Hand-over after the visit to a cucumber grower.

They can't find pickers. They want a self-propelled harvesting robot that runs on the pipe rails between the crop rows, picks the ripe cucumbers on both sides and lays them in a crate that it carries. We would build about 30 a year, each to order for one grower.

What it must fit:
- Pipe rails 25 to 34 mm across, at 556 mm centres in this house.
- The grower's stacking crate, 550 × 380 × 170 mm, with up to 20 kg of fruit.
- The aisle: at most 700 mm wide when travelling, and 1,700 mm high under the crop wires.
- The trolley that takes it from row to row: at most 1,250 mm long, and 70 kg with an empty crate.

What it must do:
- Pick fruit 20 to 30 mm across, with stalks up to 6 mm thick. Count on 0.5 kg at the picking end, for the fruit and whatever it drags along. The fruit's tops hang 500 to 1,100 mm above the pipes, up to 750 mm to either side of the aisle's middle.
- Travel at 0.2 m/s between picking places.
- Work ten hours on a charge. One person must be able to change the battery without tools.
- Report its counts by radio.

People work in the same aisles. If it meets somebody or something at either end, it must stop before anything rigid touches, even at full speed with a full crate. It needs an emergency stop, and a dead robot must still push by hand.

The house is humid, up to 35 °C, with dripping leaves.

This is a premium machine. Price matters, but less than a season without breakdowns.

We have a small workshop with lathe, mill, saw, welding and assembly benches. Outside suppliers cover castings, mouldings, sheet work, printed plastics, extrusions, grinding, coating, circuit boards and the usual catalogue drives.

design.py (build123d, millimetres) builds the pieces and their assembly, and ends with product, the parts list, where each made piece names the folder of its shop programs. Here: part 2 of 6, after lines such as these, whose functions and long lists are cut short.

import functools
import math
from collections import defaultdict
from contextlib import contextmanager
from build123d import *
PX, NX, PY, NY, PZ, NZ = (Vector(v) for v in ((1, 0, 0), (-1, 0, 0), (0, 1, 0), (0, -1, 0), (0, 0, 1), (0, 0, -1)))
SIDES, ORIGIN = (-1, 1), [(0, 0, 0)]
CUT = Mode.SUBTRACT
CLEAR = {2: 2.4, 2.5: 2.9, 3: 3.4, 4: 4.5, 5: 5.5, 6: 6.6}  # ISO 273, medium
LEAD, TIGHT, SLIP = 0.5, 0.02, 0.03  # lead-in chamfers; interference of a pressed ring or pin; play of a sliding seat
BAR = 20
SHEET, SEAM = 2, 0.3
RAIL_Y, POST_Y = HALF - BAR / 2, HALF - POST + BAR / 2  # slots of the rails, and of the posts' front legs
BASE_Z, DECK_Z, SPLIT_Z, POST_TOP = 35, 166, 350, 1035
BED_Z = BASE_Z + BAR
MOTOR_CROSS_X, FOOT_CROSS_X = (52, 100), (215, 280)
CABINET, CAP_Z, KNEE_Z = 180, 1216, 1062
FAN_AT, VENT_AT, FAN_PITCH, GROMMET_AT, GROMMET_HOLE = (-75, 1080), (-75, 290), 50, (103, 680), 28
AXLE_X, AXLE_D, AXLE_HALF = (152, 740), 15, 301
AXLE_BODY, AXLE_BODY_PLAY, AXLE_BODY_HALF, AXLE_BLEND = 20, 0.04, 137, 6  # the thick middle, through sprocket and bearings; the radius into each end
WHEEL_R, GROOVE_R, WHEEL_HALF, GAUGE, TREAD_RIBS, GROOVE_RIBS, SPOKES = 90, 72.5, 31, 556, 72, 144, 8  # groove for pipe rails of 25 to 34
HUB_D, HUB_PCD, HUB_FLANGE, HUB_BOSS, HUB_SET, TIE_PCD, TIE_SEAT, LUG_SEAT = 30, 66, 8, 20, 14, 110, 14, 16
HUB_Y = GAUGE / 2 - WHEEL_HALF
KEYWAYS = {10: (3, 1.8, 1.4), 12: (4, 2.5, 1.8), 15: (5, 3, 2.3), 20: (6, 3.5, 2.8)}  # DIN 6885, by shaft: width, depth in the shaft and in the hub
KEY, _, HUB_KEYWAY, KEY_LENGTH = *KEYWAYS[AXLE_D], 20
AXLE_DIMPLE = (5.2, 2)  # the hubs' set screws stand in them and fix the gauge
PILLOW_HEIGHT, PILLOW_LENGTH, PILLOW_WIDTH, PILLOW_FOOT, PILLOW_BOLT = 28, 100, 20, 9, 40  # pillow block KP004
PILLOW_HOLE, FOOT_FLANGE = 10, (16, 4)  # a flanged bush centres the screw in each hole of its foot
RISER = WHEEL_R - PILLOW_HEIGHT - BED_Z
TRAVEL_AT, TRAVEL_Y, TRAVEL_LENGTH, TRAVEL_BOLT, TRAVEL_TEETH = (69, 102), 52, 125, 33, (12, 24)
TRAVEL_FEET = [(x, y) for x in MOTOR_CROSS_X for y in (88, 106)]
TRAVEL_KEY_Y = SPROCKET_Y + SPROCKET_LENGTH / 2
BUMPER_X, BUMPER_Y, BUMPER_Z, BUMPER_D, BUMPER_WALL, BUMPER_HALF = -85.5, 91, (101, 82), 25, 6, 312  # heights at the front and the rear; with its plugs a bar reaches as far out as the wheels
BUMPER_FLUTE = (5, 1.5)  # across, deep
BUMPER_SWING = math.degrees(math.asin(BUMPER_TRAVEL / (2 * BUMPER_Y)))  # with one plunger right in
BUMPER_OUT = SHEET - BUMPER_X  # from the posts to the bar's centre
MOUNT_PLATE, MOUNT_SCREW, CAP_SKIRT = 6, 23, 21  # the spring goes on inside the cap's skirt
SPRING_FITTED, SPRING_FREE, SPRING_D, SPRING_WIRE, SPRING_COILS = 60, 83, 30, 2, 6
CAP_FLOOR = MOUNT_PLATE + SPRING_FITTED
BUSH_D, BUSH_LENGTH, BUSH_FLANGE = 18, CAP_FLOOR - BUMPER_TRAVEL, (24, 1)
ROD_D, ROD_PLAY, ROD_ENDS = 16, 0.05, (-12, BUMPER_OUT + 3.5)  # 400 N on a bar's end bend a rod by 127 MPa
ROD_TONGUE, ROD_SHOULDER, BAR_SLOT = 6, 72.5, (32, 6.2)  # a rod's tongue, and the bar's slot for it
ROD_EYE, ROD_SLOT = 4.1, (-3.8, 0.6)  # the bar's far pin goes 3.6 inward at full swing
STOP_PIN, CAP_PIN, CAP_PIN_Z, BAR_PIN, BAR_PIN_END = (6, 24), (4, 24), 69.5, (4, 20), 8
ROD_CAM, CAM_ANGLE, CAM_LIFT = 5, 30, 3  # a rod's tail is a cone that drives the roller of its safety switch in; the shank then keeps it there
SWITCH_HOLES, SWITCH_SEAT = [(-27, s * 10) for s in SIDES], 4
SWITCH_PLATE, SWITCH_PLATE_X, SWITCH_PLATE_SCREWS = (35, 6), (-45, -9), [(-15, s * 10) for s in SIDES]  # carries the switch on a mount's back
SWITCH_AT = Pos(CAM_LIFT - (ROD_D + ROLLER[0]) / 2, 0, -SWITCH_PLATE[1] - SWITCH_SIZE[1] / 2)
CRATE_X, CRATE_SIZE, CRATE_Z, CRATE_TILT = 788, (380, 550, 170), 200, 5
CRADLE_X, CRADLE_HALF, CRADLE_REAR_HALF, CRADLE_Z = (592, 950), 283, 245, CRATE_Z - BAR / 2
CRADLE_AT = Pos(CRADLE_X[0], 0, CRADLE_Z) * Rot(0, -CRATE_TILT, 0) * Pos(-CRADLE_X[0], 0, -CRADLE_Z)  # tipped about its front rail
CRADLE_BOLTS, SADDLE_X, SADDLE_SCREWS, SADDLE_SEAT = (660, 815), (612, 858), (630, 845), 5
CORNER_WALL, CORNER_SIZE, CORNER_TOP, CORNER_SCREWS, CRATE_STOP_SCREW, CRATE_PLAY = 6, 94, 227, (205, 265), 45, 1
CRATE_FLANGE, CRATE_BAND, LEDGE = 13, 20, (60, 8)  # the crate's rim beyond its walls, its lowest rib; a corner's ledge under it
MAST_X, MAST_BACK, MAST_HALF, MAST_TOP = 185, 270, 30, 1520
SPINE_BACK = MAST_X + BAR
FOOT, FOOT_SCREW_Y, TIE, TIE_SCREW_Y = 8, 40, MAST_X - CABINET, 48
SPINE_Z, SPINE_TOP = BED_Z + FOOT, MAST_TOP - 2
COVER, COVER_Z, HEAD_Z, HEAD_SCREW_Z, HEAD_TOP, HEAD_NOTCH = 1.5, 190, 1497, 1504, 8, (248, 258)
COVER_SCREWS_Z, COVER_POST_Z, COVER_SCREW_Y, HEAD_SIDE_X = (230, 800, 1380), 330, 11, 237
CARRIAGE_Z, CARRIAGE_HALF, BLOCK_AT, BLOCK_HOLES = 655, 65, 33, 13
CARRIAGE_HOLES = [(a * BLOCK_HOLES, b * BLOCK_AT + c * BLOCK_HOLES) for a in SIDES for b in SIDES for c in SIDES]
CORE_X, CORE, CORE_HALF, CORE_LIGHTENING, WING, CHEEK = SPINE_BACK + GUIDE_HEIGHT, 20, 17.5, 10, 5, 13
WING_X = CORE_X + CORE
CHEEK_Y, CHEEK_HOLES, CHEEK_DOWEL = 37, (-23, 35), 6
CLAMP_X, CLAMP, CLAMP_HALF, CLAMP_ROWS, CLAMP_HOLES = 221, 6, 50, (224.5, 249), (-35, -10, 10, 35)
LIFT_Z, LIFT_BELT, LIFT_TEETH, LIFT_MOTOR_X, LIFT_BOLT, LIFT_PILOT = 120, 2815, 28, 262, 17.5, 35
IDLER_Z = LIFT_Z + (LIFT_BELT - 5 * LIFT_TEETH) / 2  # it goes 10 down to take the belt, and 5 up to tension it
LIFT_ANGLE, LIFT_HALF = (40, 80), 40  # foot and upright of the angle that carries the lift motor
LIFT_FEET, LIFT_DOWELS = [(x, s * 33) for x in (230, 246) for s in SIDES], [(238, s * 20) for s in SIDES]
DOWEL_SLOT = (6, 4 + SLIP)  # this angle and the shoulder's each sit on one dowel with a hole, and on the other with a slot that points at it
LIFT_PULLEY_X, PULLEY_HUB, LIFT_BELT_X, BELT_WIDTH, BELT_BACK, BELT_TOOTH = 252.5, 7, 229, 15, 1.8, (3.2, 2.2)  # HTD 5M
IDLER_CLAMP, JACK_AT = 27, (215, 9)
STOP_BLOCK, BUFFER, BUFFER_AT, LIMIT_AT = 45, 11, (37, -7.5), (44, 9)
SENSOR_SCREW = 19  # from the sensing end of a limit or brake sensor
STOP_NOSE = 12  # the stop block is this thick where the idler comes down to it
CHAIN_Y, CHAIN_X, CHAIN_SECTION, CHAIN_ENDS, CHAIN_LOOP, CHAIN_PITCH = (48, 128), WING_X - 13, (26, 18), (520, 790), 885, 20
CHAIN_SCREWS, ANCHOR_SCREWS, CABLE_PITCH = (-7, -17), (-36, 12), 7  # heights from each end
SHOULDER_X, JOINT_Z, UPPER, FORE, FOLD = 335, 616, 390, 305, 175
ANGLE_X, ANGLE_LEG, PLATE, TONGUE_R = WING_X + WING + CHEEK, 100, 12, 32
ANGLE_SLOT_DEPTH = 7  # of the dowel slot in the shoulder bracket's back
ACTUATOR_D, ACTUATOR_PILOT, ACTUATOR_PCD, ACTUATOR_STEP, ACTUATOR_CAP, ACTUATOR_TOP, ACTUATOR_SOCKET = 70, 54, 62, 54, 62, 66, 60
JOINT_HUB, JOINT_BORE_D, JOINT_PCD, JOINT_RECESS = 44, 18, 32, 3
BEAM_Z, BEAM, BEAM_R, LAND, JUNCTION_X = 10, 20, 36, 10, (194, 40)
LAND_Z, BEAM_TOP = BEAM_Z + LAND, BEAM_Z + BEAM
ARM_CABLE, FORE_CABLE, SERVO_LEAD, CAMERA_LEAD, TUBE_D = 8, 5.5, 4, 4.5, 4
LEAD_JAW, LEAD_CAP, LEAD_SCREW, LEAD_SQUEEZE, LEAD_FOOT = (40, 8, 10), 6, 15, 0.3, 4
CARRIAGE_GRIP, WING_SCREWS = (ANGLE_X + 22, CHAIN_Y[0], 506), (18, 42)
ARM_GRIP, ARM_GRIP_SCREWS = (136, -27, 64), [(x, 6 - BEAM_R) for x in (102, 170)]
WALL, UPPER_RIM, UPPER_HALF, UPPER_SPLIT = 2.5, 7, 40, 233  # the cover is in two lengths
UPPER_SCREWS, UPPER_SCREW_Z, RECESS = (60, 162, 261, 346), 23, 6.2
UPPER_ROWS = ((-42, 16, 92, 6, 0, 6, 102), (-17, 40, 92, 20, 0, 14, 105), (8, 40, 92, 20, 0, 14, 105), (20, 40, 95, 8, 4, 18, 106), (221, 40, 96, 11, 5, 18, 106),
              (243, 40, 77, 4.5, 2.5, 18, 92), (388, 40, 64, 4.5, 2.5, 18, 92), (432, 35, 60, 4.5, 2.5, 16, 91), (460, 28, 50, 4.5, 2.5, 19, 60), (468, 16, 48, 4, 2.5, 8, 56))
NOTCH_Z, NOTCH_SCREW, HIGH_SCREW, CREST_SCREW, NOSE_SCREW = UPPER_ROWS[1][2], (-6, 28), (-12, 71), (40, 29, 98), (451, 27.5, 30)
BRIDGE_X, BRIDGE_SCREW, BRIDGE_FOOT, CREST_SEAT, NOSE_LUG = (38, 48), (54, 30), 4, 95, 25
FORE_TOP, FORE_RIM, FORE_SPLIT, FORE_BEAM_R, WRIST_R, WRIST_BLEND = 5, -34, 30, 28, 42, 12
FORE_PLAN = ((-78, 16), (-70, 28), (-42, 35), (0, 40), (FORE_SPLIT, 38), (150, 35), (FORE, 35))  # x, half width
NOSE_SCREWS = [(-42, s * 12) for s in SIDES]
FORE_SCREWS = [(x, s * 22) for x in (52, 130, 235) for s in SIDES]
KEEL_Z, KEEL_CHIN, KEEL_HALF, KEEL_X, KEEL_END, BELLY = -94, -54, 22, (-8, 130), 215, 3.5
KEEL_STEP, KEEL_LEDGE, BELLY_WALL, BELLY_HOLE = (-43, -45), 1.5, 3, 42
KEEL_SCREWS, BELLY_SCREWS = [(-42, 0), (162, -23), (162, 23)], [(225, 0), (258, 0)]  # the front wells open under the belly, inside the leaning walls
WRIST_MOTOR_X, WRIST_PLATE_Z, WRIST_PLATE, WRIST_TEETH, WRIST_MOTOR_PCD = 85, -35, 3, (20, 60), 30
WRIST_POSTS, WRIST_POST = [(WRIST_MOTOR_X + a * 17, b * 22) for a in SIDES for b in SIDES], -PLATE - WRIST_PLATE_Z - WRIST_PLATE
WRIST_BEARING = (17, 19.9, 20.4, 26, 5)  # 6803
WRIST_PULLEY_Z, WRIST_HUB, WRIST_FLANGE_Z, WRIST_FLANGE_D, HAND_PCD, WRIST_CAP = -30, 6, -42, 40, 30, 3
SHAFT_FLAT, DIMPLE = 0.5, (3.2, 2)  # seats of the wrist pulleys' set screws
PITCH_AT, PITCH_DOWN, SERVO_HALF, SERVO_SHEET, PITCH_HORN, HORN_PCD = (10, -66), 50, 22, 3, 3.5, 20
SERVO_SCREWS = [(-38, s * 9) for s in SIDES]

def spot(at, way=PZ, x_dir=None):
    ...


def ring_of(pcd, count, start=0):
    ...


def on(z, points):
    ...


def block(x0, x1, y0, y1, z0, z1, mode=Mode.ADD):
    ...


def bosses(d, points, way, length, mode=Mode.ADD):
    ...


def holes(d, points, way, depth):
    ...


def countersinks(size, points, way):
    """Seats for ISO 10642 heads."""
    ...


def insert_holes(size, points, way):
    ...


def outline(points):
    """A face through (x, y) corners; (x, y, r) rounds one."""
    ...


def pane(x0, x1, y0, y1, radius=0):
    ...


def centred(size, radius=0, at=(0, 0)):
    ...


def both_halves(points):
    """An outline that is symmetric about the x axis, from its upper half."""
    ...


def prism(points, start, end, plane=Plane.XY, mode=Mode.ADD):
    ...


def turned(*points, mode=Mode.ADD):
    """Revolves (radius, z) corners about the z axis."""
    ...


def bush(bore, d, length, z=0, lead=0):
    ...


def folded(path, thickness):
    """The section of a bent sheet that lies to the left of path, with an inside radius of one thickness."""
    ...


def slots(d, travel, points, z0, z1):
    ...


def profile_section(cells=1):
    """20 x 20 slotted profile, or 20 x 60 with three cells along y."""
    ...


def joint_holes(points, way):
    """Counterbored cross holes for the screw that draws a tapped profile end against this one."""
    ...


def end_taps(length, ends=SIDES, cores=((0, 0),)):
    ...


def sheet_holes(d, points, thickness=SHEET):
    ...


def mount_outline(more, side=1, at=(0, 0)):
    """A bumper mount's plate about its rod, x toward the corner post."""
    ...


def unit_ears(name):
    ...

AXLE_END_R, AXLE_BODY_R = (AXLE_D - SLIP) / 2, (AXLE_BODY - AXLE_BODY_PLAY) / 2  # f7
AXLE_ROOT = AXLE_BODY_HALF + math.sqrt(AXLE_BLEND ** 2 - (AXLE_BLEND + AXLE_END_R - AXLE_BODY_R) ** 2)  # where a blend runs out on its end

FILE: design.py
def make_axle():
    with BuildPart() as axle:
        with BuildSketch(Plane.XZ):
            with BuildLine():
                Polyline((AXLE_END_R, AXLE_ROOT), (AXLE_END_R, AXLE_HALF), (0, AXLE_HALF), (0, -AXLE_HALF), (AXLE_END_R, -AXLE_HALF), (AXLE_END_R, -AXLE_ROOT))
                Line((AXLE_BODY_R, -AXLE_BODY_HALF), (AXLE_BODY_R, AXLE_BODY_HALF))
                for end in SIDES:
                    RadiusArc((AXLE_BODY_R, end * AXLE_BODY_HALF), (AXLE_END_R, end * AXLE_ROOT), end * AXLE_BLEND)
            make_face()
        revolve(axis=Axis.Z)
        for d, z in ((AXLE_D, -GAUGE / 2), (AXLE_BODY, TRAVEL_KEY_Y), (AXLE_D, GAUGE / 2)):
            key, depth, _ = KEYWAYS[d]
            with BuildSketch(Plane.YZ.offset(d / 2 - depth)):
                with Locations((0, z)):
                    SlotOverall(KEY_LENGTH, key - 0.03, rotation=90)  # P9
            extrude(amount=depth, mode=CUT)
        for end in SIDES:
            holes(6, [(0, 0, end * AXLE_HALF)], PZ * -end, 16)
            holes(AXLE_DIMPLE[0], [(0, end * AXLE_D / 2, end * (HUB_Y - HUB_SET))], PY * -end, AXLE_DIMPLE[1])
    return axle.part


def make_bearing_riser():
    with BuildPart() as riser:
        prism(centred((PILLOW_LENGTH, BAR)), 0, RISER)
        sheet_holes(CLEAR[5], [(s * PILLOW_BOLT, 0) for s in SIDES], RISER)
    return riser.part


def make_foot_bush():
    bore, stem, r, top, tip = CLEAR[5] / 2, PILLOW_HOLE / 2 - 0.2, FOOT_FLANGE[0] / 2, FOOT_FLANGE[1], 1 - PILLOW_FOOT
    with BuildPart() as collar:
        turned((bore, tip), (stem - LEAD, tip), (stem, tip + LEAD), (stem, 0), (r, 0), (r, top - LEAD), (r - LEAD, top), (bore, top))
    return collar.part


def make_wheel_hub():
    bore, r, tip = AXLE_D / 2, HUB_D / 2 - 0.05, AXLE_HALF - HUB_Y
    with BuildPart() as hub:
        turned((bore + LEAD, -HUB_BOSS), (16 - LEAD, -HUB_BOSS), (16, LEAD - HUB_BOSS), (16, -HUB_FLANGE), (40 - LEAD, -HUB_FLANGE), (40, LEAD - HUB_FLANGE), (40, -LEAD), (40 - LEAD, 0),
               (r, 0), (r, tip - 1), (r - 1, tip), (bore + LEAD, tip), (bore, tip - LEAD), (bore, LEAD - HUB_BOSS))
        block(0, bore + HUB_KEYWAY, -KEY / 2, KEY / 2, -HUB_BOSS, tip, CUT)
        holes(5, on(0, ring_of(HUB_PCD, 4, 45)), NZ, HUB_FLANGE)
        holes(5, [(0, 16, -HUB_SET)], NY, 16)
    return hub.part


def wheel_half(driven):
    bore, face = HUB_D / 2 + 0.1, WHEEL_HALF
    groove = [(GROOVE_R, 0), (GROOVE_R + 2.3, 9), (GROOVE_R + 8.8, 16)]
    dish = [(21, 6), (64, 6), (75, 21), (77, face), (21, face)]
    with BuildPart() as half:
        with BuildSketch(Plane.XZ):
            with BuildLine():
                ThreePointArc(*groove)
                Polyline(groove[2], (WHEEL_R - 7, 19), (WHEEL_R - 1, 19), (WHEEL_R, 20), (WHEEL_R, face - 1), (WHEEL_R - 1, face), (84, face), (84, face - 1.5), (81, face - 1.5), (81, face),
                         (bore + 1, face), (bore, face - 1), (bore, 0), groove[0])
            make_face()
            add(outline(dish), mode=CUT)
        revolve(axis=Axis.Z)
        spoke = extrude(Plane.XZ * outline([(20, 5), (65, 5), (76, 20), (78, face - 2), (20, face - 2)]), 1.5, both=True, mode=Mode.PRIVATE)
        with PolarLocations(0, SPOKES, 180 / SPOKES):
            add(spoke)
        lugs = ring_of(HUB_PCD, 4, 45)
        bosses(15, on(5, lugs), PZ, face - 5)
        holes(CLEAR[5], on(0, lugs), PZ, face)
        if driven:
            holes(9.5, on(LUG_SEAT, lugs), PZ, face)
            bosses(14, on(5, ring_of(TIE_PCD, 4)), PZ, TIE_SEAT - 5)
            stay = extrude(Plane.XZ * outline([(TIE_PCD / 2 + 6, 5), (65, 5), (76, 20), (77, 24), (TIE_PCD / 2 + 6, TIE_SEAT)]), 1.5, both=True, mode=Mode.PRIVATE)
            with PolarLocations(0, 4):
                add(stay)
            holes(CLEAR[5], on(0, ring_of(TIE_PCD, 4)), PZ, TIE_SEAT)
            with BuildSketch(Plane.XZ, mode=Mode.PRIVATE) as rib:
                with BuildLine():
                    ThreePointArc(*[(r - 0.9, z) for r, z in groove])
                    Polyline((groove[2][0] - 0.9, groove[2][1]), (WHEEL_R, groove[2][1]), (WHEEL_R, 0), (GROOVE_R - 0.9, 0))
                make_face()
            notch = extrude(rib.sketch, 0.75, both=True, mode=Mode.PRIVATE)
            with PolarLocations(0, GROOVE_RIBS, 180 / GROOVE_RIBS):
                add(notch, mode=CUT)
            with PolarLocations(WHEEL_R, TREAD_RIBS, 180 / TREAD_RIBS):
                with Locations((0, 0, 25)):
                    Box(3, 3, 14, mode=CUT)
    return half.part


def make_drive_wheel_half():
    return wheel_half(True)


def make_idler_wheel_half():
    return wheel_half(False)


def make_axle_cap():
    with BuildPart() as cap:
        bush(CLEAR[6], 24, 3)
    return cap.part


def make_travel_bracket():
    x, z = TRAVEL_AT
    with BuildPart() as bracket:  # slotted to take up the chain
        prism(folded([(TRAVEL_Y, z + 42), (TRAVEL_Y, BED_Z), (116, BED_Z)], 3), x - 42, MOTOR_CROSS_X[1] + 12, Plane.YZ)
        holes(34.3, [(x, TRAVEL_Y, z)], PY, 3)
        holes(CLEAR[5], [(x + a * TRAVEL_BOLT, TRAVEL_Y, z + b * TRAVEL_BOLT) for a in SIDES for b in SIDES], PY, 3)
        slots(CLEAR[5], 5, TRAVEL_FEET, BED_Z, BED_Z + 3)
    return bracket.part


def bumper_section():
    wide, deep = BUMPER_FLUTE
    with BuildSketch() as section:
        Circle(BUMPER_D / 2)
        Circle(BUMPER_D / 2 - BUMPER_WALL, mode=CUT)
        with PolarLocations((BUMPER_D + wide) / 2 - deep, 4, 45):
            Circle(wide / 2, mode=CUT)
    return section.sketch


def make_bumper_bar():
    """x points at the robot, and y down."""
    with BuildPart() as bar:
        extrude(bumper_section(), BUMPER_HALF, both=True)
        with BuildSketch(Plane.YZ):
            with Locations(*[(0, s * BUMPER_Y) for s in SIDES]):
                SlotOverall(*BAR_SLOT, rotation=90)
        extrude(amount=BUMPER_D / 2, mode=CUT)
        holes(BAR_PIN[0] - TIGHT, [(0, BUMPER_D / 2, s * BUMPER_Y) for s in SIDES], NY, BUMPER_D / 2 + BAR_PIN_END + 1)
    return bar.part


def make_bumper_plug():
    r, stem = BUMPER_D / 2, BUMPER_D / 2 - BUMPER_WALL - 0.05
    with BuildPart() as plug:
        turned((2.5, -10), (stem - LEAD, -10), (stem, LEAD - 10), (stem, 0), (r, 0), (r, 3 - LEAD), (r - LEAD, 3), (2.5, 3))
    return plug.part


MOUNT_SCREWS = [(POST_Y - BUMPER_Y, s * MOUNT_SCREW) for s in SIDES]


def make_bumper_mount():
    """z points out along the rod, x toward the corner post."""
    bore, r, nose = (BUSH_D - TIGHT) / 2, BUSH_FLANGE[0] / 2, BUSH_LENGTH - BUSH_FLANGE[1]
    with BuildPart() as mount:
        prism(mount_outline(0), 0, MOUNT_PLATE)
        bosses(2 * r, ORIGIN, PZ, nose)
        turned((0, 0), (bore, 0), (bore, nose - LEAD), (bore + LEAD, nose), (0, nose), mode=CUT)
        sheet_holes(CLEAR[5], MOUNT_SCREWS, MOUNT_PLATE)
        sheet_holes(3, SWITCH_PLATE_SCREWS, MOUNT_PLATE)
    return mount.part


def make_switch_plate():
    """It lies as on the back of its mount."""
    wide, thick = SWITCH_PLATE
    with BuildPart() as plate:
        block(*SWITCH_PLATE_X, -wide / 2, wide / 2, -thick, 0)
        holes(CLEAR[3], on(0, SWITCH_PLATE_SCREWS), NZ, thick)
        countersinks(3, on(-thick, SWITCH_PLATE_SCREWS), PZ)
        holes(4, [(SWITCH_AT.position.X + x, y, 0) for x, y in SWITCH_HOLES], NZ, thick)
    return plate.part


def bumper_rod(slotted):
    """It lies as in its mount. The bar turns in the near rod's eye, and its other pin runs in the far rod's slot."""
    (tail, tip), r, shank = ROD_ENDS, ROD_D / 2, (ROD_D - ROD_PLAY) / 2
    with BuildPart() as rod:
        turned((0, tail), (shank - ROD_CAM * math.tan(math.radians(CAM_ANGLE)), tail), (shank, tail + ROD_CAM), (shank, tip), (0, tip))
        for s in SIDES:
            block(-r, r, s * ROD_TONGUE / 2, s * r, ROD_SHOULDER, tip, CUT)
        if slotted:
            with BuildSketch(Plane.XZ):
                with Locations((sum(ROD_SLOT) / 2, BUMPER_OUT)):
                    SlotCenterToCenter(ROD_SLOT[1] - ROD_SLOT[0], ROD_EYE)
            extrude(amount=r, both=True, mode=CUT)
        else:
            holes(ROD_EYE, [(0, r, BUMPER_OUT)], NY, ROD_D)
        holes(STOP_PIN[0] - TIGHT, [(0, r, -STOP_PIN[0] / 2)], NY, ROD_D)
        holes(CAP_PIN[0] - TIGHT, [(r, 0, CAP_PIN_Z)], NX, ROD_D)
    return rod.part


def make_bumper_rod():
    return bumper_rod(False)


def make_slotted_rod():
    return bumper_rod(True)


def make_bumper_cap():
    bore, bar, pin, groove = ROD_D / 2 + 0.15, BUMPER_OUT - CAP_FLOOR, CAP_PIN_Z - CAP_FLOOR, [size / 2 + 0.15 for size in CAP_PIN]
    length = bar - BUMPER_D / 2
    with BuildPart() as cap:
        turned((bore, 0), (SPRING_D / 2 + 0.5, 0), (SPRING_D / 2 + 0.5, 1 - CAP_SKIRT), (SPRING_D / 2 + 1.5, -CAP_SKIRT), (19, -CAP_SKIRT), (19, length - 4, 4), (14, length + 4), (bore, length + 4))
        with Locations(*[Pos(0, 0, bar) * Rot(0, 90 + s * BUMPER_SWING, 0) for s in SIDES]):  # room for the bar to swing
            Cylinder(BUMPER_D / 2 + 1, 50, mode=CUT)
        block(-groove[1], groove[1], -groove[0], groove[0], pin - CAP_PIN[0] / 2, bar, CUT)  # the spring holds this groove on the rod's cross pin
    return cap.part


def make_bumper_spring():
    with BuildPart() as spring:
        bush(SPRING_D - 2 * SPRING_WIRE, SPRING_D, SPRING_FITTED)
    return spring.part


# ---------------------------------------------------------------- cradle
BEARER_LENGTH = CRADLE_X[1] - CRADLE_X[0] - BAR


def cradle_rail(half, tapped):
    with BuildPart() as rail:
        extrude(profile_section(), 2 * half)
        joint_holes([(BAR / 2, 0, half + s * RAIL_Y) for s in SIDES], NX)
        if tapped:
            end_taps(2 * half)
    return rail.part


def make_cradle_front_rail():
    return cradle_rail(CRADLE_HALF, True)


def make_cradle_rear_rail():
    return cradle_rail(CRADLE_REAR_HALF, False)


def make_cradle_bearer():
    with BuildPart() as bearer:
        extrude(profile_section(), BEARER_LENGTH)
        joint_holes([(BAR / 2, 0, x - CRADLE_X[0] - BAR / 2) for x in CRADLE_BOLTS], NX)
        end_taps(BEARER_LENGTH)
    return bearer.part


def cradle_point(x, y):
    """A point of the cradle's underside."""
    return (CRADLE_AT * Pos(x, y, CRATE_Z - BAR)).position


CRADLE_UP = (Rot(0, -CRATE_TILT, 0) * Pos(PZ)).position

def make_cradle_saddle():
    low, high, deck = cradle_point(SADDLE_X[0], 0), cradle_point(SADDLE_X[1], 0), DECK_Z + SHEET
    with BuildPart() as saddle:
        prism([(low.X, deck), (high.X, deck), (high.X, high.Z), (low.X, low.Z)], -9, 9, Plane.XZ)
        for x in (720, 765):
            prism([(x, deck + 6, 2), (x + 36, deck + 6, 2), (x + 36, cradle_point(x + 36, 0).Z - 6, 2), (x, cradle_point(x, 0).Z - 6, 2)], -9, 9, Plane.XZ, CUT)
        holes(CLEAR[5], [(x, 0, deck) for x in SADDLE_SCREWS], PZ, SADDLE_SEAT)
        holes(10.5, [(x, 0, deck + SADDLE_SEAT) for x in SADDLE_SCREWS], PZ, 40)
        insert_holes(5, [cradle_point(x, 0) for x in CRADLE_BOLTS], -CRADLE_UP)
    return saddle.part


def crate_corner(side):
    """The origin is the end of the front rail, on its centre line."""
    front, low, top, seat = -BAR / 2 - CORNER_WALL, -BAR / 2 - 6, CORNER_TOP - CRADLE_Z, BAR / 2
    crate_x, crate_y = CRATE_X - CRATE_SIZE[0] / 2 - CRATE_PLAY - CRADLE_X[0], CRATE_SIZE[1] / 2 + CRATE_PLAY - CRADLE_HALF
    with BuildPart() as corner:
        prism([(front, CORNER_WALL - CORNER_SIZE), (front, CORNER_WALL, 3), (front + CORNER_SIZE, CORNER_WALL), (front + CORNER_SIZE, crate_y), (crate_x, crate_y), (crate_x, CORNER_WALL - CORNER_SIZE)], low, top)
        prism([(crate_x, crate_y), (crate_x, -CORNER_SIZE), (crate_x - 3, -CORNER_SIZE), (crate_x - 3, crate_y + 3), (CORNER_SIZE, crate_y + 3), (CORNER_SIZE, crate_y)], top - 3, top, mode=CUT)
        block(-BAR / 2, CORNER_SIZE, -CORNER_SIZE, 0, low, seat, CUT)
        # The ledge reaches over the rail and carries the crate's corner
        back, wall, step_top = BAR / 2 + SEAM, crate_x + CRATE_FLANGE, seat + CRATE_BAND - 2
        prism([(crate_x - 1, seat), (back, seat), (back, -seat), (back + CORNER_WALL, -seat), (LEDGE[0], seat - LEDGE[1]), (LEDGE[0], seat), (wall, seat), (wall, step_top - 8), (wall - 6, step_top), (crate_x - 1, step_top)],
              -1, CORNER_SIZE - CORNER_WALL, Plane.XZ)
        holes(CLEAR[4], [(front, y - CRADLE_HALF, 0) for y in CORNER_SCREWS], PX, CORNER_WALL)
        holes(CLEAR[5], [(0, 0, 0)], PY, CORNER_WALL)
        if side < 0:
            mirror(about=Plane.XZ, mode=Mode.REPLACE)
    return corner.part


def make_near_crate_corner():
    return crate_corner(-1)


def make_far_crate_corner():
    return crate_corner(1)


def make_crate_stop():
    lip, top, back = CRATE_X + CRATE_SIZE[0] / 2 - CRATE_FLANGE + CRATE_PLAY - CRADLE_X[1], BAR / 2 + CRATE_BAND - 2, CRATE_FLANGE - 4
    with BuildPart() as stop:  # it holds the crate's foot under the lowest rib, clear of the rear bumper's stroke
        prism([(BAR / 2, -BAR / 2), (lip + 2, -BAR / 2), (lip + back, 4), (lip + back, top, 2), (lip + 3, top), (lip, top - 5), (lip, BAR / 2 - 3, 2), (BAR / 2, BAR / 2 - 3)], -60, 60, Plane.XZ)
        holes(9, [(BAR / 2 + CORNER_WALL, s * CRATE_STOP_SCREW, 0) for s in SIDES], PX, lip)
        holes(CLEAR[4], [(BAR / 2, s * CRATE_STOP_SCREW, 0) for s in SIDES], PX, CORNER_WALL)
    return stop.part


# ---------------------------------------------------------------- mast
SPINE_CORES = [(0, k * BAR) for k in (-1, 0, 1)]
COVER_IN = MAST_HALF - COVER


def make_mast_spine():
    with BuildPart() as spine:
        extrude(profile_section(3), SPINE_TOP - SPINE_Z)
        end_taps(0, ends=(-1,), cores=SPINE_CORES)
    return spine.part


def make_mast_foot():
    with BuildPart() as foot:
        prism(pane(CABINET, FOOT_CROSS_X[1] + 10, -FOOT_SCREW_Y - 10, FOOT_SCREW_Y + 10, 5), 0, FOOT)
        sheet_holes(CLEAR[5], [(x, s * FOOT_SCREW_Y) for x in FOOT_CROSS_X for s in SIDES], FOOT)
        sheet_holes(CLEAR[5], [(MAST_X + BAR / 2, y) for _, y in SPINE_CORES], FOOT)
        sheet_holes(5, LIFT_FEET, FOOT)
        sheet_holes(4 - TIGHT, LIFT_DOWELS, FOOT)
    return foot.part


def make_mast_tie():
    with BuildPart() as tie:
        prism(centred((2 * TIE_SCREW_Y + 20, 30), 4), 0, TIE)
        sheet_holes(CLEAR[5], [(s * y, 0) for y in (BAR, TIE_SCREW_Y) for s in SIDES], TIE)
        countersinks(5, [(s * BAR, 0, 0) for s in SIDES], PZ)
    return tie.part


def make_lift_motor_plate():
    """The origin lies on the angle's outer corner, and x points along its foot."""
    (foot, high), axis = LIFT_ANGLE, LIFT_Z - SPINE_Z
    with BuildPart() as angle:  # its foot lies under the belt, whose pull falls between the four screws
        block(0, foot, -LIFT_HALF, LIFT_HALF, 0, FOOT)
        block(0, FOOT, -LIFT_HALF, LIFT_HALF, 0, high)
        holes(LIFT_PILOT, [(0, 0, axis)], PX, FOOT)
        with Locations(spot((0, 0, axis), PX)):
            Cone(LIFT_PILOT / 2 + LEAD, LIFT_PILOT / 2, LEAD, align=(Align.CENTER, Align.CENTER, Align.MIN), mode=CUT)
        holes(CLEAR[4], [(0, a * LIFT_BOLT, axis + b * LIFT_BOLT) for a in SIDES for b in SIDES], PX, FOOT)
        sheet_holes(CLEAR[5], [(LIFT_MOTOR_X - x, y) for x, y in LIFT_FEET], FOOT)
        hole, slot = [(LIFT_MOTOR_X - x, y) for x, y in LIFT_DOWELS]
        sheet_holes(4 + TIGHT, [hole], FOOT)
        with BuildSketch():
            with Locations(slot):
                SlotOverall(*DOWEL_SLOT, rotation=90)
        extrude(amount=FOOT, mode=CUT)
    return angle.part


def mast_side(side):
    with BuildPart() as cover:
        prism(folded([(WING_X - 1, MAST_HALF), (SPINE_BACK, MAST_HALF), (SPINE_BACK, 14.5)], COVER), COVER_Z, MAST_TOP - HEAD_TOP)
        holes(CLEAR[4], [(SPINE_BACK, BAR, z) for z in COVER_SCREWS_Z], PX, COVER)
        holes(CLEAR[3], [(HEAD_SIDE_X, MAST_HALF, HEAD_SCREW_Z)], NY, COVER)
        if side < 0:
            mirror(about=Plane.XZ, mode=Mode.REPLACE)
    return cover.part


def make_near_mast_side():
    return mast_side(-1)


def make_far_mast_side():
    return mast_side(1)


def make_mast_back():
    edge = WING_X + WING + 1
    with BuildPart() as cover:
        prism(folded([(edge, -MAST_HALF), (MAST_BACK, -MAST_HALF), (MAST_BACK, MAST_HALF), (edge, MAST_HALF)], COVER), COVER_Z, MAST_TOP - HEAD_TOP)
        holes(CLEAR[3], [(MAST_BACK, s * COVER_SCREW_Y, z) for s in SIDES for z in (COVER_POST_Z, HEAD_SCREW_Z)], NX, COVER)
        holes(6, [(MAST_BACK, 0, z) for z in (IDLER_Z + IDLER_CLAMP, HEAD_SCREW_Z)], NX, COVER)  # a key reaches the idler's clamp and the head's screw
    return cover.part


def cover_seat(z):
    """The screw into the spine and the inserts for the mast's back, in a block at height z."""
    holes(CLEAR[5], [(SPINE_BACK, 0, z)], PX, 20)
    holes(10, [(SPINE_BACK + 20, 0, z)], PX, MAST_BACK - SPINE_BACK)
    insert_holes(3, [(MAST_BACK - COVER, s * COVER_SCREW_Y, z) for s in SIDES], NX)


def make_cover_post():
    with BuildPart() as post:
        prism(both_halves([(SPINE_BACK, 14), (SPINE_BACK + 40, 14), (SPINE_BACK + 50, 16), (MAST_BACK - COVER, 16)]), COVER_POST_Z - 8, COVER_POST_Z + 8)
        cover_seat(COVER_POST_Z)
    return post.part


def make_mast_head():
    lid = MAST_TOP - HEAD_TOP
    with BuildPart() as head:
        prism(pane(SPINE_BACK, MAST_BACK, -MAST_HALF, MAST_HALF, 2), lid, MAST_TOP)
        prism(pane(SPINE_BACK + COVER + SEAM, MAST_BACK - COVER, -COVER_IN, COVER_IN, 2), HEAD_Z, lid)
        block(SPINE_BACK, SPINE_BACK + 5, -14, 14, HEAD_Z, lid)
        for s in SIDES:
            prism(pane(244, 260, s * 16 - 8, s * 16 + 8, 2), HEAD_Z, lid, mode=CUT)
            block(*HEAD_NOTCH, s * COVER_IN, s * MAST_HALF, lid, MAST_TOP, CUT)
        cover_seat(HEAD_SCREW_Z)
        for s in SIDES:
            insert_holes(3, [(HEAD_SIDE_X, s * COVER_IN, HEAD_SCREW_Z)], PY * -s)
        holes(CLEAR[4], [(*JACK_AT, HEAD_Z)], PZ, MAST_TOP - HEAD_Z)
        holes(8, [(*JACK_AT, MAST_TOP)], NZ, 5)
    return head.part


IDLER_BLOCK = (-14, 34)


def make_idler_block():
    with BuildPart() as slider:  # drawn up by the jack screw, then clamped to the spine
        block(0, BAR, -14, 14, *IDLER_BLOCK)
        holes(6, [(BAR, 0, 0)], NX, BAR)
        holes(CLEAR[5], [(BAR, 0, IDLER_CLAMP)], NX, BAR)
        countersinks(5, [(BAR, 0, IDLER_CLAMP)], NX)
        holes(4, [(JACK_AT[0] - SPINE_BACK, JACK_AT[1], IDLER_BLOCK[1])], NZ, 19)
    return slider.part


def make_stop_block():
    with BuildPart() as stop:
        block(0, STOP_BLOCK, -14, 14, -BAR, 0)
        block(BAR, STOP_BLOCK, -14, 14, -BAR, -STOP_NOSE, CUT)
        holes(CLEAR[5], [(0, 0, -STOP_NOSE / 2)], PX, STOP_BLOCK)
        holes(4, [(*BUFFER_AT, 0)], NZ, STOP_NOSE)
        holes(3, [(LIMIT_AT[0] - SENSOR_SCREW, LIMIT_AT[1], 0)], NZ, STOP_NOSE)
    return stop.part


def make_carriage_core():
    with BuildPart() as core:
        prism(centred((2 * CORE_HALF, 2 * CARRIAGE_HALF)), 0, CORE)
        sheet_holes(CLEAR[4], CARRIAGE_HOLES, CORE)
        sheet_holes(CORE_LIGHTENING, [(0, y) for y in (-BLOCK_AT, 0, BLOCK_AT)], CORE)
        holes(3, [(CORE_HALF, y, CLAMP_ROWS[1] - CORE_X) for y in CLAMP_HOLES], NX, 10)
    return core.part


def tip_radius(teeth, pitch):
    """Over the teeth of an HTD 5M or 3GT pulley."""
    return teeth * pitch / math.pi / 2 - {5: 0.57, 3: 0.38}[pitch]


CLAMP_Y = CORE_HALF + CLAMP
CLAMP_GROOVES = [5 * (k + 0.5) - CLAMP_HALF for k in range(2 * CLAMP_HALF // 5)]


def make_carriage_wing():
    half, tail = CARRIAGE_HALF - 10, CHAIN_ENDS[0] - CARRIAGE_Z - 25
    with BuildPart() as wing:  # passes out through the slots in the mast's sides; its tail draws the drag chain
        prism([(-CHEEK_Y - 8, half, 5), (-CHEEK_Y - 8, -half, 5), (CHAIN_Y[0] - 10, -half, 5), (CHAIN_Y[0] - 10, tail, 5), (CHAIN_Y[0] + 10, tail, 5), (CHAIN_Y[0] + 10, half, 5)], 0, WING)
        sheet_holes(CLEAR[4], CARRIAGE_HOLES, WING)
        sheet_holes(5, [(s * CHEEK_Y, z) for s in SIDES for z in CHEEK_HOLES], WING)
        sheet_holes(4 - TIGHT, [(s * CHEEK_Y, CHEEK_DOWEL) for s in SIDES], WING)
        sheet_holes(3, [(CHAIN_Y[0], CHAIN_ENDS[0] - CARRIAGE_Z + z) for z in CHAIN_SCREWS], WING)
        sheet_holes(3, [(CHAIN_Y[0], CARRIAGE_GRIP[2] - CARRIAGE_Z + z) for z in WING_SCREWS], WING)
    return wing.part


def make_belt_clamp():
    """It lies on the core's side: x as in the mast, y down the belt, z away from the core."""
    (wide, deep), floor = BELT_TOOTH, CLAMP - BELT_BACK
    with BuildPart() as clamp:  # each end of the belt lies with ten teeth in a channel that the cover shuts
        block(CLAMP_X, WING_X, -CLAMP_HALF, CLAMP_HALF, 0, CLAMP)
        block(LIFT_BELT_X - SEAM, LIFT_BELT_X + BELT_WIDTH + SEAM, -CLAMP_HALF, CLAMP_HALF, floor, CLAMP, CUT)
        slots(wide, BELT_WIDTH, [(LIFT_BELT_X + BELT_WIDTH / 2, y) for y in CLAMP_GROOVES], floor - deep, CLAMP)
        for d, x in zip((3, CLEAR[3]), CLAMP_ROWS):
            sheet_holes(d, [(x, y) for y in CLAMP_HOLES], CLAMP)
    return clamp.part


def make_clamp_cover():
    with BuildPart() as cover:
        prism(pane(CLAMP_X, WING_X, -CLAMP_HALF, CLAMP_HALF, 2), 0, SHEET)
        sheet_holes(CLEAR[3], [(x, y) for x in CLAMP_ROWS for y in CLAMP_HOLES])
    return cover.part


def make_carriage_cheek():
    with BuildPart() as cheek:
        prism(pane(-6, 6, CHEEK_HOLES[0] - 11, CHEEK_HOLES[1] + 11), 0, CHEEK)
        sheet_holes(CLEAR[5], [(0, z) for z in CHEEK_HOLES], CHEEK)
        sheet_holes(4 - TIGHT, [(0, CHEEK_DOWEL)], CHEEK)
    return cheek.part


def make_chain_anchor():
    length = CHAIN_X - CHAIN_SECTION[0] / 2 - CABINET
    with BuildPart() as anchor:
        prism([(0, -44), (4, -44), (4, -28, 3), (length, -24), (length, 0), (4, 4, 3), (4, 20), (0, 20)], -9, 9, Plane.XZ)
        holes(CLEAR[4], [(0, 0, z) for z in ANCHOR_SCREWS], PX, 4)
        insert_holes(3, [(length, CHAIN_Y[1] - RAIL_Y, z) for z in CHAIN_SCREWS], NX)
    return anchor.part


# ---------------------------------------------------------------- arm
JOINT_SCREWS, ACTUATOR_SCREWS = ring_of(JOINT_PCD, 6, 30), ring_of(ACTUATOR_PCD, 8, 22.5)
JOINT_DOWEL, ACTUATOR_DOWEL = (JOINT_PCD / 2, 0), (ACTUATOR_PCD / 2, 0)
ACTUATORS = (Location(), Pos(UPPER, 0, 0) * Rot(0, 0, 180))  # in the upper link, their sockets toward each other
ANGLE_BACK, ANGLE_HALF = ANGLE_X - SHOULDER_X, CHEEK_Y + 8


def hub_seat():
    """Where an actuator's output stands in a plate whose top is z = 0."""
    r = JOINT_HUB / 2
    turned((0, 0), (r + LEAD, 0), (r, -LEAD), (r, -JOINT_RECESS), (0, -JOINT_RECESS), mode=CUT)
    holes(JOINT_BORE_D, ORIGIN, NZ, PLATE)
    holes(CLEAR[4], on(0, JOINT_SCREWS), NZ, PLATE)
    holes(4 - TIGHT, on(0, [JOINT_DOWEL]), NZ, PLATE)


def make_shoulder_bracket():
    face = ANGLE_BACK + PLATE
    with BuildPart() as bracket:
        block(ANGLE_BACK, face, -ANGLE_HALF, ANGLE_HALF, -PLATE, ANGLE_LEG - PLATE)
        prism(both_halves([(face, ANGLE_HALF), (-20, ANGLE_HALF), (TONGUE_R, 16, 24)]), -PLATE, 0)
        hub_seat()
        screws = [(face, s * CHEEK_Y, CARRIAGE_Z - JOINT_Z + z) for s in SIDES for z in CHEEK_HOLES]
        holes(CLEAR[5], screws, NX, PLATE)
        countersinks(5, screws, NX)
        hole, slot = [(s * CHEEK_Y, CARRIAGE_Z - JOINT_Z + CHEEK_DOWEL) for s in SIDES]
        holes(4 + TIGHT, [(face, *hole)], NX, PLATE)
        with BuildSketch(Plane.YZ.offset(ANGLE_BACK)):
            with Locations(slot):
                SlotOverall(*DOWEL_SLOT)
        extrude(amount=ANGLE_SLOT_DEPTH, mode=CUT)
    return bracket.part


def make_cable_bush():
    r, bore, top = JOINT_BORE_D / 2 + 0.045, JOINT_BORE_D / 2 - 0.8, ACTUATOR_TOP + 1
    with BuildPart() as liner:  # keeps the cables off the metal in the hollow joints; slit, it goes over them and springs into its hole
        turned((bore + LEAD, -PLATE - 1.5), (r + 2, -PLATE - 1.5), (r + 2, -PLATE), (r, -PLATE), (r, -JOINT_RECESS - 1), (r - 0.15, -JOINT_RECESS), (r - 0.15, top), (bore, top), (bore, LEAD - PLATE - 1.5))
        block(0, r + 2, -0.5, 0.5, -PLATE - 1.5, top, CUT)
    return liner.part


UPPER_POCKETS = [pane(start, end, -24, 24, 8) for start, end in ((44, 178), (210, 272), (282, 344))]
UPPER_LANDS = [pane(at - BEAM_R - 1, at + BEAM_R + 1, -BEAM_R - 12, BEAM_R + 12) for at in (0, UPPER)]
UPPER_FLOOR = 3
LAND_SCREWS = [tuple((at * Pos(x, y)).position)[:2] for at in ACTUATORS for x, y in ACTUATOR_SCREWS]
LAND_DOWELS = [tuple((at * Pos(*ACTUATOR_DOWEL)).position)[:2] for at in ACTUATORS]
BRIDGE_SCREWS = [(BRIDGE_SCREW[0], s * BRIDGE_SCREW[1]) for s in SIDES]
JUNCTION_SCREWS = [[(x, ear) for ear, _ in unit_ears("Junction block")] for x in JUNCTION_X]


def make_upper_beam():
    seat = ACTUATOR_PILOT / 2
    with BuildPart() as beam:
        with BuildSketch(Plane.XY.offset(BEAM_Z)):
            with Locations((UPPER / 2, 0)):
                SlotCenterToCenter(UPPER, 2 * BEAM_R)
        extrude(amount=BEAM)
        for pocket in UPPER_POCKETS:
            prism(pocket, BEAM_Z + UPPER_FLOOR, BEAM_TOP, mode=CUT)
        for land in UPPER_LANDS:
            prism(land, LAND_Z, BEAM_TOP, mode=CUT)
        bore = revolve(Plane.XZ * outline([(0, BEAM_Z), (seat, BEAM_Z), (seat, LAND_Z - LEAD), (seat + LEAD, LAND_Z), (0, LAND_Z)]), Axis.Z, mode=Mode.PRIVATE)
        with Locations(*ACTUATORS):
            add(bore, mode=CUT)
        holes(CLEAR[3], on(BEAM_Z, LAND_SCREWS), PZ, LAND)
        holes(3 - TIGHT, on(BEAM_Z, LAND_DOWELS), PZ, LAND)
        holes(3, on(BEAM_TOP, BRIDGE_SCREWS + ARM_GRIP_SCREWS), NZ, 10)
        holes(4, on(BEAM_TOP, JUNCTION_SCREWS[0]), NZ, 10)
        for s in SIDES:
            holes(3, [(x, s * BEAM_R, UPPER_SCREW_Z) for x in UPPER_SCREWS], PY * -s, 9)
    return beam.part


def make_cable_bridge():
    """The leads from the shoulder pass loose over its rounded bar, and the cover's upper screws go into its sides."""
    (back, front), roof, low = BRIDGE_X, NOTCH_Z - WALL, ACTUATOR_TOP + 1
    with BuildPart() as bridge:
        prism(pane(back, front, 76, 85, 3), 1 - BEAM_R, BEAM_R - 1, Plane.XZ)
        for s in SIDES:
            across = sorted((-s * 23, -s * (BEAM_R - 1)))
            prism([(-16, low), (back, low, 6), (back, BEAM_TOP), (front + 12, BEAM_TOP), (front + 12, BEAM_TOP + BRIDGE_FOOT), (front, BEAM_TOP + BRIDGE_FOOT), (front, roof - 1), (-16, roof - 1)], *across, Plane.XZ)
            prism(pane(3, back - 5, low + 5, roof - 6, 3), *across, Plane.XZ, CUT)
            side, top, crest = (HIGH_SCREW[0], s * BEAM_R, HIGH_SCREW[1]), (NOTCH_SCREW[0], s * NOTCH_SCREW[1], roof), (CREST_SCREW[0], s * CREST_SCREW[1], CREST_SEAT)
            for at, way in ((side, PY * -s), (top, NZ), (crest, NZ)):
                bosses(7.6, [at], way, 8)
                insert_holes(3, [at], way)
        holes(CLEAR[3], on(BEAM_TOP, BRIDGE_SCREWS), PZ, BRIDGE_FOOT)
    return bridge.part


JAW_SCREWS = [(s * LEAD_SCREW, 0, 0) for s in SIDES]


def lead_grooves():
    """The leads run along z, with the arm cable through the origin. Cap and jaw meet at y = 0, which limits the squeeze; the mouths are flared."""
    half = LEAD_JAW[2] / 2
    for k, d in zip((-1, 0, 1), (CAMERA_LEAD, ARM_CABLE, TUBE_D)):
        r = (d - LEAD_SQUEEZE) / 2
        groove = revolve(Plane.XZ * outline(both_halves([(0, half), (r + 1, half), (r, half - 1.5)])), Axis.Z, mode=Mode.PRIVATE)
        with Locations((k * CABLE_PITCH, 0)):
            add(groove, mode=CUT)


def make_lead_clamp_cap():
    long, _, high = LEAD_JAW
    with BuildPart() as cap:
        block(-long / 2, long / 2, 0, LEAD_CAP, -high / 2, high / 2)
        lead_grooves()
        holes(CLEAR[3], JAW_SCREWS, PY, LEAD_CAP)
    return cap.part


def make_carriage_lead_clamp():
    (long, thick, high), wing = LEAD_JAW, WING_X + WING - CARRIAGE_GRIP[0]
    with BuildPart() as clamp:  # stands out from the tail of the carriage's wing
        block(wing, wing + LEAD_FOOT, -thick, thick, -high, WING_SCREWS[1] + 6)
        prism(both_halves([(wing, high), (wing + LEAD_FOOT, high), (wing + LEAD_FOOT, high / 2, 3), (long / 2, high / 2)]), 0, thick, Plane.XZ)
        lead_grooves()
        insert_holes(3, JAW_SCREWS, NY)
        holes(CLEAR[3], [(wing, 0, z) for z in WING_SCREWS], PX, LEAD_FOOT)
        holes(4, [(wing, 0, CHAIN_ENDS[0] + z - CARRIAGE_GRIP[2]) for z in CHAIN_SCREWS], PX, 1.5)  # room for the tips of the drag chain's screws
    return clamp.part


def make_arm_lead_clamp():
    (long, thick, high), beam = LEAD_JAW, BEAM_TOP - ARM_GRIP[2]
    feet = [(x - ARM_GRIP[0], y - ARM_GRIP[1], beam) for x, y in ARM_GRIP_SCREWS]
    with BuildPart() as clamp:  # stands on the upper beam's rim; the leads come up through its window
        block(feet[0][0] - 6, feet[1][0] + 6, -thick, 2, beam, beam + LEAD_FOOT)
        block(-long / 2, long / 2, -thick, 0, beam, high / 2)
        prism(pane(-11, 11, beam + 2 * LEAD_FOOT, -high / 2, 0.5), 0, thick, Plane.XZ, CUT)
        lead_grooves()
        insert_holes(3, JAW_SCREWS, NY)
        holes(CLEAR[3], feet, PZ, LEAD_FOOT)
    return clamp.part


def make_nose_lid():
    x, _, z = NOSE_SCREW
    with BuildPart() as lid:  # shuts the cover's nose from below
        prism(both_halves([(UPPER + BEAM_R + 2, 32), (458, 25), (464, 14)]), UPPER_RIM + 1, UPPER_RIM + 1 + WALL)
        for s in SIDES:
            block(x - 5, x + 5, s * (NOSE_LUG - 8), s * NOSE_LUG, UPPER_RIM + 1, z + 5)
            insert_holes(3, [(x, s * NOSE_LUG, z)], PY * -s)
    return lid.part


def inset(path, by):
    """The corners of a path that runs beside this one, on its left."""
    ways = [(Vector(b) - Vector(a)).normalized() for a, b in zip(path, path[1:])]
    return [tuple(Vector(p) + PZ.cross(a + b) * (by / (1 + a.dot(b))))[:2] for p, a, b in zip(path, ways[:1] + ways, ways + ways[-1:])]


def upper_body(wall):
    """The faceted outside of the upper link, or with a wall the room inside it."""
    sections = []
    for (x, half, side, ledge, rise, crest, top), lean in zip(UPPER_ROWS, (1, 0.4, 0.4, 0.4, -0.4, -0.4, 0, -0.5, -0.7, -1)):
        path = inset([(half, UPPER_RIM - wall), (half, side), (half - ledge, side + rise), (crest, top), (0, top)], wall)
        corners = [(*p, radius) for p, radius in zip(path, (0, 4 - wall, 0, 6 - wall))]
        sections.append((Plane.YZ.offset(x + lean * wall) * outline(corners + [(-y, z, radius) for y, z, radius in corners[::-1]])).outer_wire())
    return Solid.make_loft(sections, ruled=True)


def side_screws(end):
    return [(x, UPPER_SCREW_Z) for x in UPPER_SCREWS if (x - UPPER_SPLIT) * end > 0] + [HIGH_SCREW] * (end < 0)


def upper_cover(end):
    with BuildPart() as cover:
        add(upper_body(0))
        add(upper_body(WALL), mode=CUT)
        split(bisect_by=Plane((UPPER_SPLIT + 0.1 * end, 0, 0), z_dir=PX * end))
        for s in SIDES:
            heads = [(x, s * UPPER_HALF, z) for x, z in side_screws(end)]
            bosses(9, [(x, s * BEAM_R, z) for x, _, z in heads], PY * s, 3)
            holes(CLEAR[3], heads, PY * -s, UPPER_HALF - BEAM_R)
            holes(RECESS, heads, PY * -s, 2)
            if end < 0:
                prism([(-14, UPPER_RIM + 1), (-4, 1, 6), (24, 1, 6), (34, UPPER_RIM + 1)], *sorted((-s * UPPER_HALF, -s * (UPPER_HALF - WALL))), Plane.XZ)  # lobe beside the joint
                holes(CLEAR[3], [(NOTCH_SCREW[0], s * NOTCH_SCREW[1], NOTCH_Z)], NZ, WALL)
            x, y, z = CREST_SCREW if end < 0 else NOSE_SCREW
            foot, way = ((x, s * y, CREST_SEAT), PZ) if end < 0 else ((x, s * NOSE_LUG, z), PY * s)
            add(Solid.make_cylinder(5, 10, Plane(foot, z_dir=way)) & upper_body(1))
            holes(CLEAR[3], [foot], way, 10)
            holes(RECESS, [(x, s * y, z)], way, 10)
    return cover.part


def make_shoulder_cover():
    return upper_cover(-1)


def make_elbow_cover():
    return upper_cover(1)


FORE_POCKET, FORE_FLOOR = pane(34, FORE - 24, -16, 16, 8), 4
FORE_TAIL = -24


WRIST_SEAT, WRIST_BORE = WRIST_BEARING[3] - TIGHT, 23


def make_forearm_beam():
    seat, shoulder = WRIST_SEAT / 2, -2 * WRIST_BEARING[4]
    with BuildPart() as beam:
        with BuildSketch(Plane.XY.offset(-PLATE)):
            with Locations(((FORE + FORE_TAIL) / 2, 0)):
                SlotCenterToCenter(FORE - FORE_TAIL, 2 * FORE_BEAM_R)
        extrude(amount=PLATE)
        prism(FORE_POCKET, FORE_FLOOR - PLATE, 0, mode=CUT)
        hub_seat()
        bore = revolve(Plane.XZ * outline([(0, 0), (seat + LEAD, 0), (seat, -LEAD), (seat, shoulder), (WRIST_BORE / 2, shoulder), (WRIST_BORE / 2, -PLATE), (0, -PLATE)]), Axis.Z, mode=Mode.PRIVATE)
        with Locations((FORE, 0)):
            add(bore, mode=CUT)
        holes(3, on(0, NOSE_SCREWS + FORE_SCREWS + KEEL_SCREWS + BELLY_SCREWS + WRIST_POSTS), NZ, PLATE)
        holes(4, on(0, JUNCTION_SCREWS[1]), NZ, PLATE)
    return beam.part


def fore_plan(wall):
    with BuildSketch() as plan:
        add(outline(both_halves([(x + (wall if k < 2 else 0), half - wall, 6 - wall if k < 4 else 0) for k, (x, half) in enumerate(FORE_PLAN)])))
        with Locations((FORE, 0)):
            Circle(WRIST_R - wall)
        fillet(plan.vertices().filter_by_position(Axis.X, FORE - WRIST_R, FORE - 10), WRIST_BLEND + wall)
    return plan.sketch


FORE_SEAT = 3


def forearm_cover(end):
    screws = FORE_SCREWS if end > 0 else NOSE_SCREWS
    with BuildPart() as cover:
        extrude(Plane.XY.offset(FORE_RIM) * fore_plan(0), FORE_TOP - FORE_RIM)
        fillet(cover.faces().sort_by(Axis.Z)[-1].edges(), 3)
        extrude(Plane.XY.offset(FORE_RIM) * fore_plan(WALL), FORE_TOP - FORE_RIM - WALL, mode=CUT)
        holes(JOINT_HUB + 4, ORIGIN, PZ, FORE_TOP)
        holes(22, [(FORE, 0, 0)], PZ, WRIST_CAP + 0.5)
        split(bisect_by=Plane((FORE_SPLIT + SEAM * end, 0, 0), z_dir=PX * end))
        bosses(10, on(0, screws), PZ, FORE_SEAT)
        holes(CLEAR[3], on(0, screws), PZ, FORE_TOP)
        holes(RECESS, on(FORE_SEAT, screws), PZ, FORE_TOP)
    return cover.part


def make_forearm_nose():
    return forearm_cover(-1)


def make_forearm_cover():
    return forearm_cover(1)


KEEL_FACE = Plane((KEEL_END, 0, FORE_RIM), x_dir=PY, z_dir=(FORE_RIM - KEEL_Z, 0, KEEL_X[1] - KEEL_END))  # looks forward and down

def keel_body(wall):
    rim = [(x + (1.6 * wall if k < 2 else 0), half - wall) for k, (x, half) in enumerate(FORE_PLAN[:6])] + [(KEEL_END + 20, FORE_PLAN[5][1] - wall)]
    floor = [(x + (0.6 * wall if k < 2 else 0), half - wall) for k, (x, half) in enumerate(zip((KEEL_X[0] - 8, KEEL_X[0] - 4, KEEL_X[0], 12, FORE_SPLIT, 150, KEEL_END + 20), (11, 18, 21, *[KEEL_HALF] * 4)))]

    def level(z, ledge, back):
        share = (FORE_RIM - z) / (FORE_RIM - KEEL_Z)
        return [(x + back, half + (low - half) * share + ledge * (x > 0)) for (x, half), (_, low) in zip(rim, floor)], z

    levels = ((rim, FORE_RIM - SEAM), level(KEEL_STEP[0], 0, 0.8), level(KEEL_STEP[1], KEEL_LEDGE, 1), level(KEEL_CHIN, KEEL_LEDGE, 2), (floor, KEEL_Z + wall))
    return Solid.make_loft([(Plane.XY.offset(z) * outline(both_halves(plan))).outer_wire() for plan, z in levels], ruled=True)


def hanging_posts(points, bottom, shell=None):
    """Hollow posts that reach up to the forearm's beam; the screw sits at the top of the well."""
    for x, y in points:
        post = Solid.make_cylinder(4.75, -PLATE - bottom, Plane((x, y, bottom)))
        add(post & shell.fuse(Solid.make_cylinder(6, -PLATE - FORE_RIM + 1, Plane((x, y, FORE_RIM - 1)))) if shell else post)
    holes(CLEAR[3], on(-PLATE, points), NZ, 3)
    holes(6.5, on(-PLATE - 3, points), NZ, -KEEL_Z)


def make_keel():
    with BuildPart() as keel:
        add(keel_body(0))
        add(keel_body(WALL), mode=CUT)
        hanging_posts(KEEL_SCREWS, KEEL_Z, keel_body(1))
        split(bisect_by=KEEL_FACE, keep=Keep.BOTTOM)
    return keel.part


CABLE_EXIT = KEEL_FACE.location * Pos(0, -BELLY_HOLE, SEAM)


def make_belly():
    under = FORE_RIM - BELLY
    with BuildPart() as belly:
        extrude(Plane.XY.offset(under) * fore_plan(0.5), BELLY - SEAM)
        split(bisect_by=Plane((KEEL_END + 1, 0, 0), z_dir=PX))
        slope = math.hypot(KEEL_END - KEEL_X[1], FORE_RIM - KEEL_Z)
        prism([(-35, 2), (35, 2), (KEEL_HALF, -slope, 5), (-KEEL_HALF, -slope, 5)], SEAM, SEAM + BELLY_WALL, KEEL_FACE)
        split(bisect_by=Plane.XY.offset(FORE_RIM - SEAM), keep=Keep.BOTTOM)
        hanging_posts(BELLY_SCREWS, under)
        holes(WRIST_FLANGE_D + 1, [(FORE, 0, under)], PZ, BELLY)
        holes(GROMMET_HOLE, [CABLE_EXIT.position], KEEL_FACE.z_dir, BELLY_WALL)  # the hand's leads leave here
    return belly.part


def make_wrist_motor_plate():
    with BuildPart() as plate:  # slotted to tension the belt
        prism(centred((50, 54), 4, (WRIST_MOTOR_X, 0)), 0, WRIST_PLATE)
        sheet_holes(18.2, [(WRIST_MOTOR_X, 0)], WRIST_PLATE)
        sheet_holes(CLEAR[3], [(WRIST_MOTOR_X + x, y) for x, y in ring_of(WRIST_MOTOR_PCD, 4)], WRIST_PLATE)
        slots(CLEAR[3], 3, WRIST_POSTS, 0, WRIST_PLATE)
    return plate.part


def make_wrist_shaft():
    r, seat, foot, top = WRIST_FLANGE_D / 2, WRIST_BEARING[0] / 2, WRIST_FLANGE_Z, -0.3
    with BuildPart() as shaft:  # hand flange: four M4 on a 30 circle and a 3 mm dowel
        turned((0, foot), (r - LEAD, foot), (r, foot + LEAD), (r, foot + 9 - LEAD), (r - LEAD, foot + 9), (11, foot + 9), (11, WRIST_PULLEY_Z), (seat, WRIST_PULLEY_Z), (seat, top - LEAD), (seat - LEAD, top), (0, top))
        holes(4, [(0, 0, top)], NZ, 14)
        holes(4, on(foot, ring_of(HAND_PCD, 4, 45)), PZ, 9)
        holes(3 - TIGHT, [(HAND_PCD / 2, 0, foot)], PZ, 9)
        holes(DIMPLE[0], [(0, seat, WRIST_PULLEY_Z + WRIST_HUB / 2)], NY, DIMPLE[1])  # the pulley's set screw stands in it
    return shaft.part


def make_wrist_cap():
    with BuildPart() as cap:  # clamps the inner rings
        bush(CLEAR[4], 19.5, WRIST_CAP)
        countersinks(4, [(0, 0, WRIST_CAP)], NZ)
    return cap.part


def make_servo_bracket():
    """The origin lies on the pitch axis."""
    top, yaw, outer = WRIST_FLANGE_Z - PITCH_AT[1], -PITCH_AT[0], SERVO_HALF + SERVO_SHEET
    with BuildPart() as bracket:
        prism(folded([(outer, -15), (outer, top), (-outer, top), (-outer, -15)], SERVO_SHEET), -45, -19, Plane.YZ)
        prism(both_halves([(-19, 18), (12, 18, 4)]), top - SERVO_SHEET, top)
        holes(CLEAR[4], [(yaw + x, y, top) for x, y in ring_of(HAND_PCD, 4, 45)], NZ, SERVO_SHEET)
        holes(3.2, [(yaw + HAND_PCD / 2, 0, top)], NZ, SERVO_SHEET)
        holes(CLEAR[2.5], [(x, -outer, z) for x, z in SERVO_SCREWS], PY, 2 * outer)
    return bracket.part


# ---------------------------------------------------------------- hand
FORK_HALF = SERVO_HALF + PITCH_HORN + SHEET
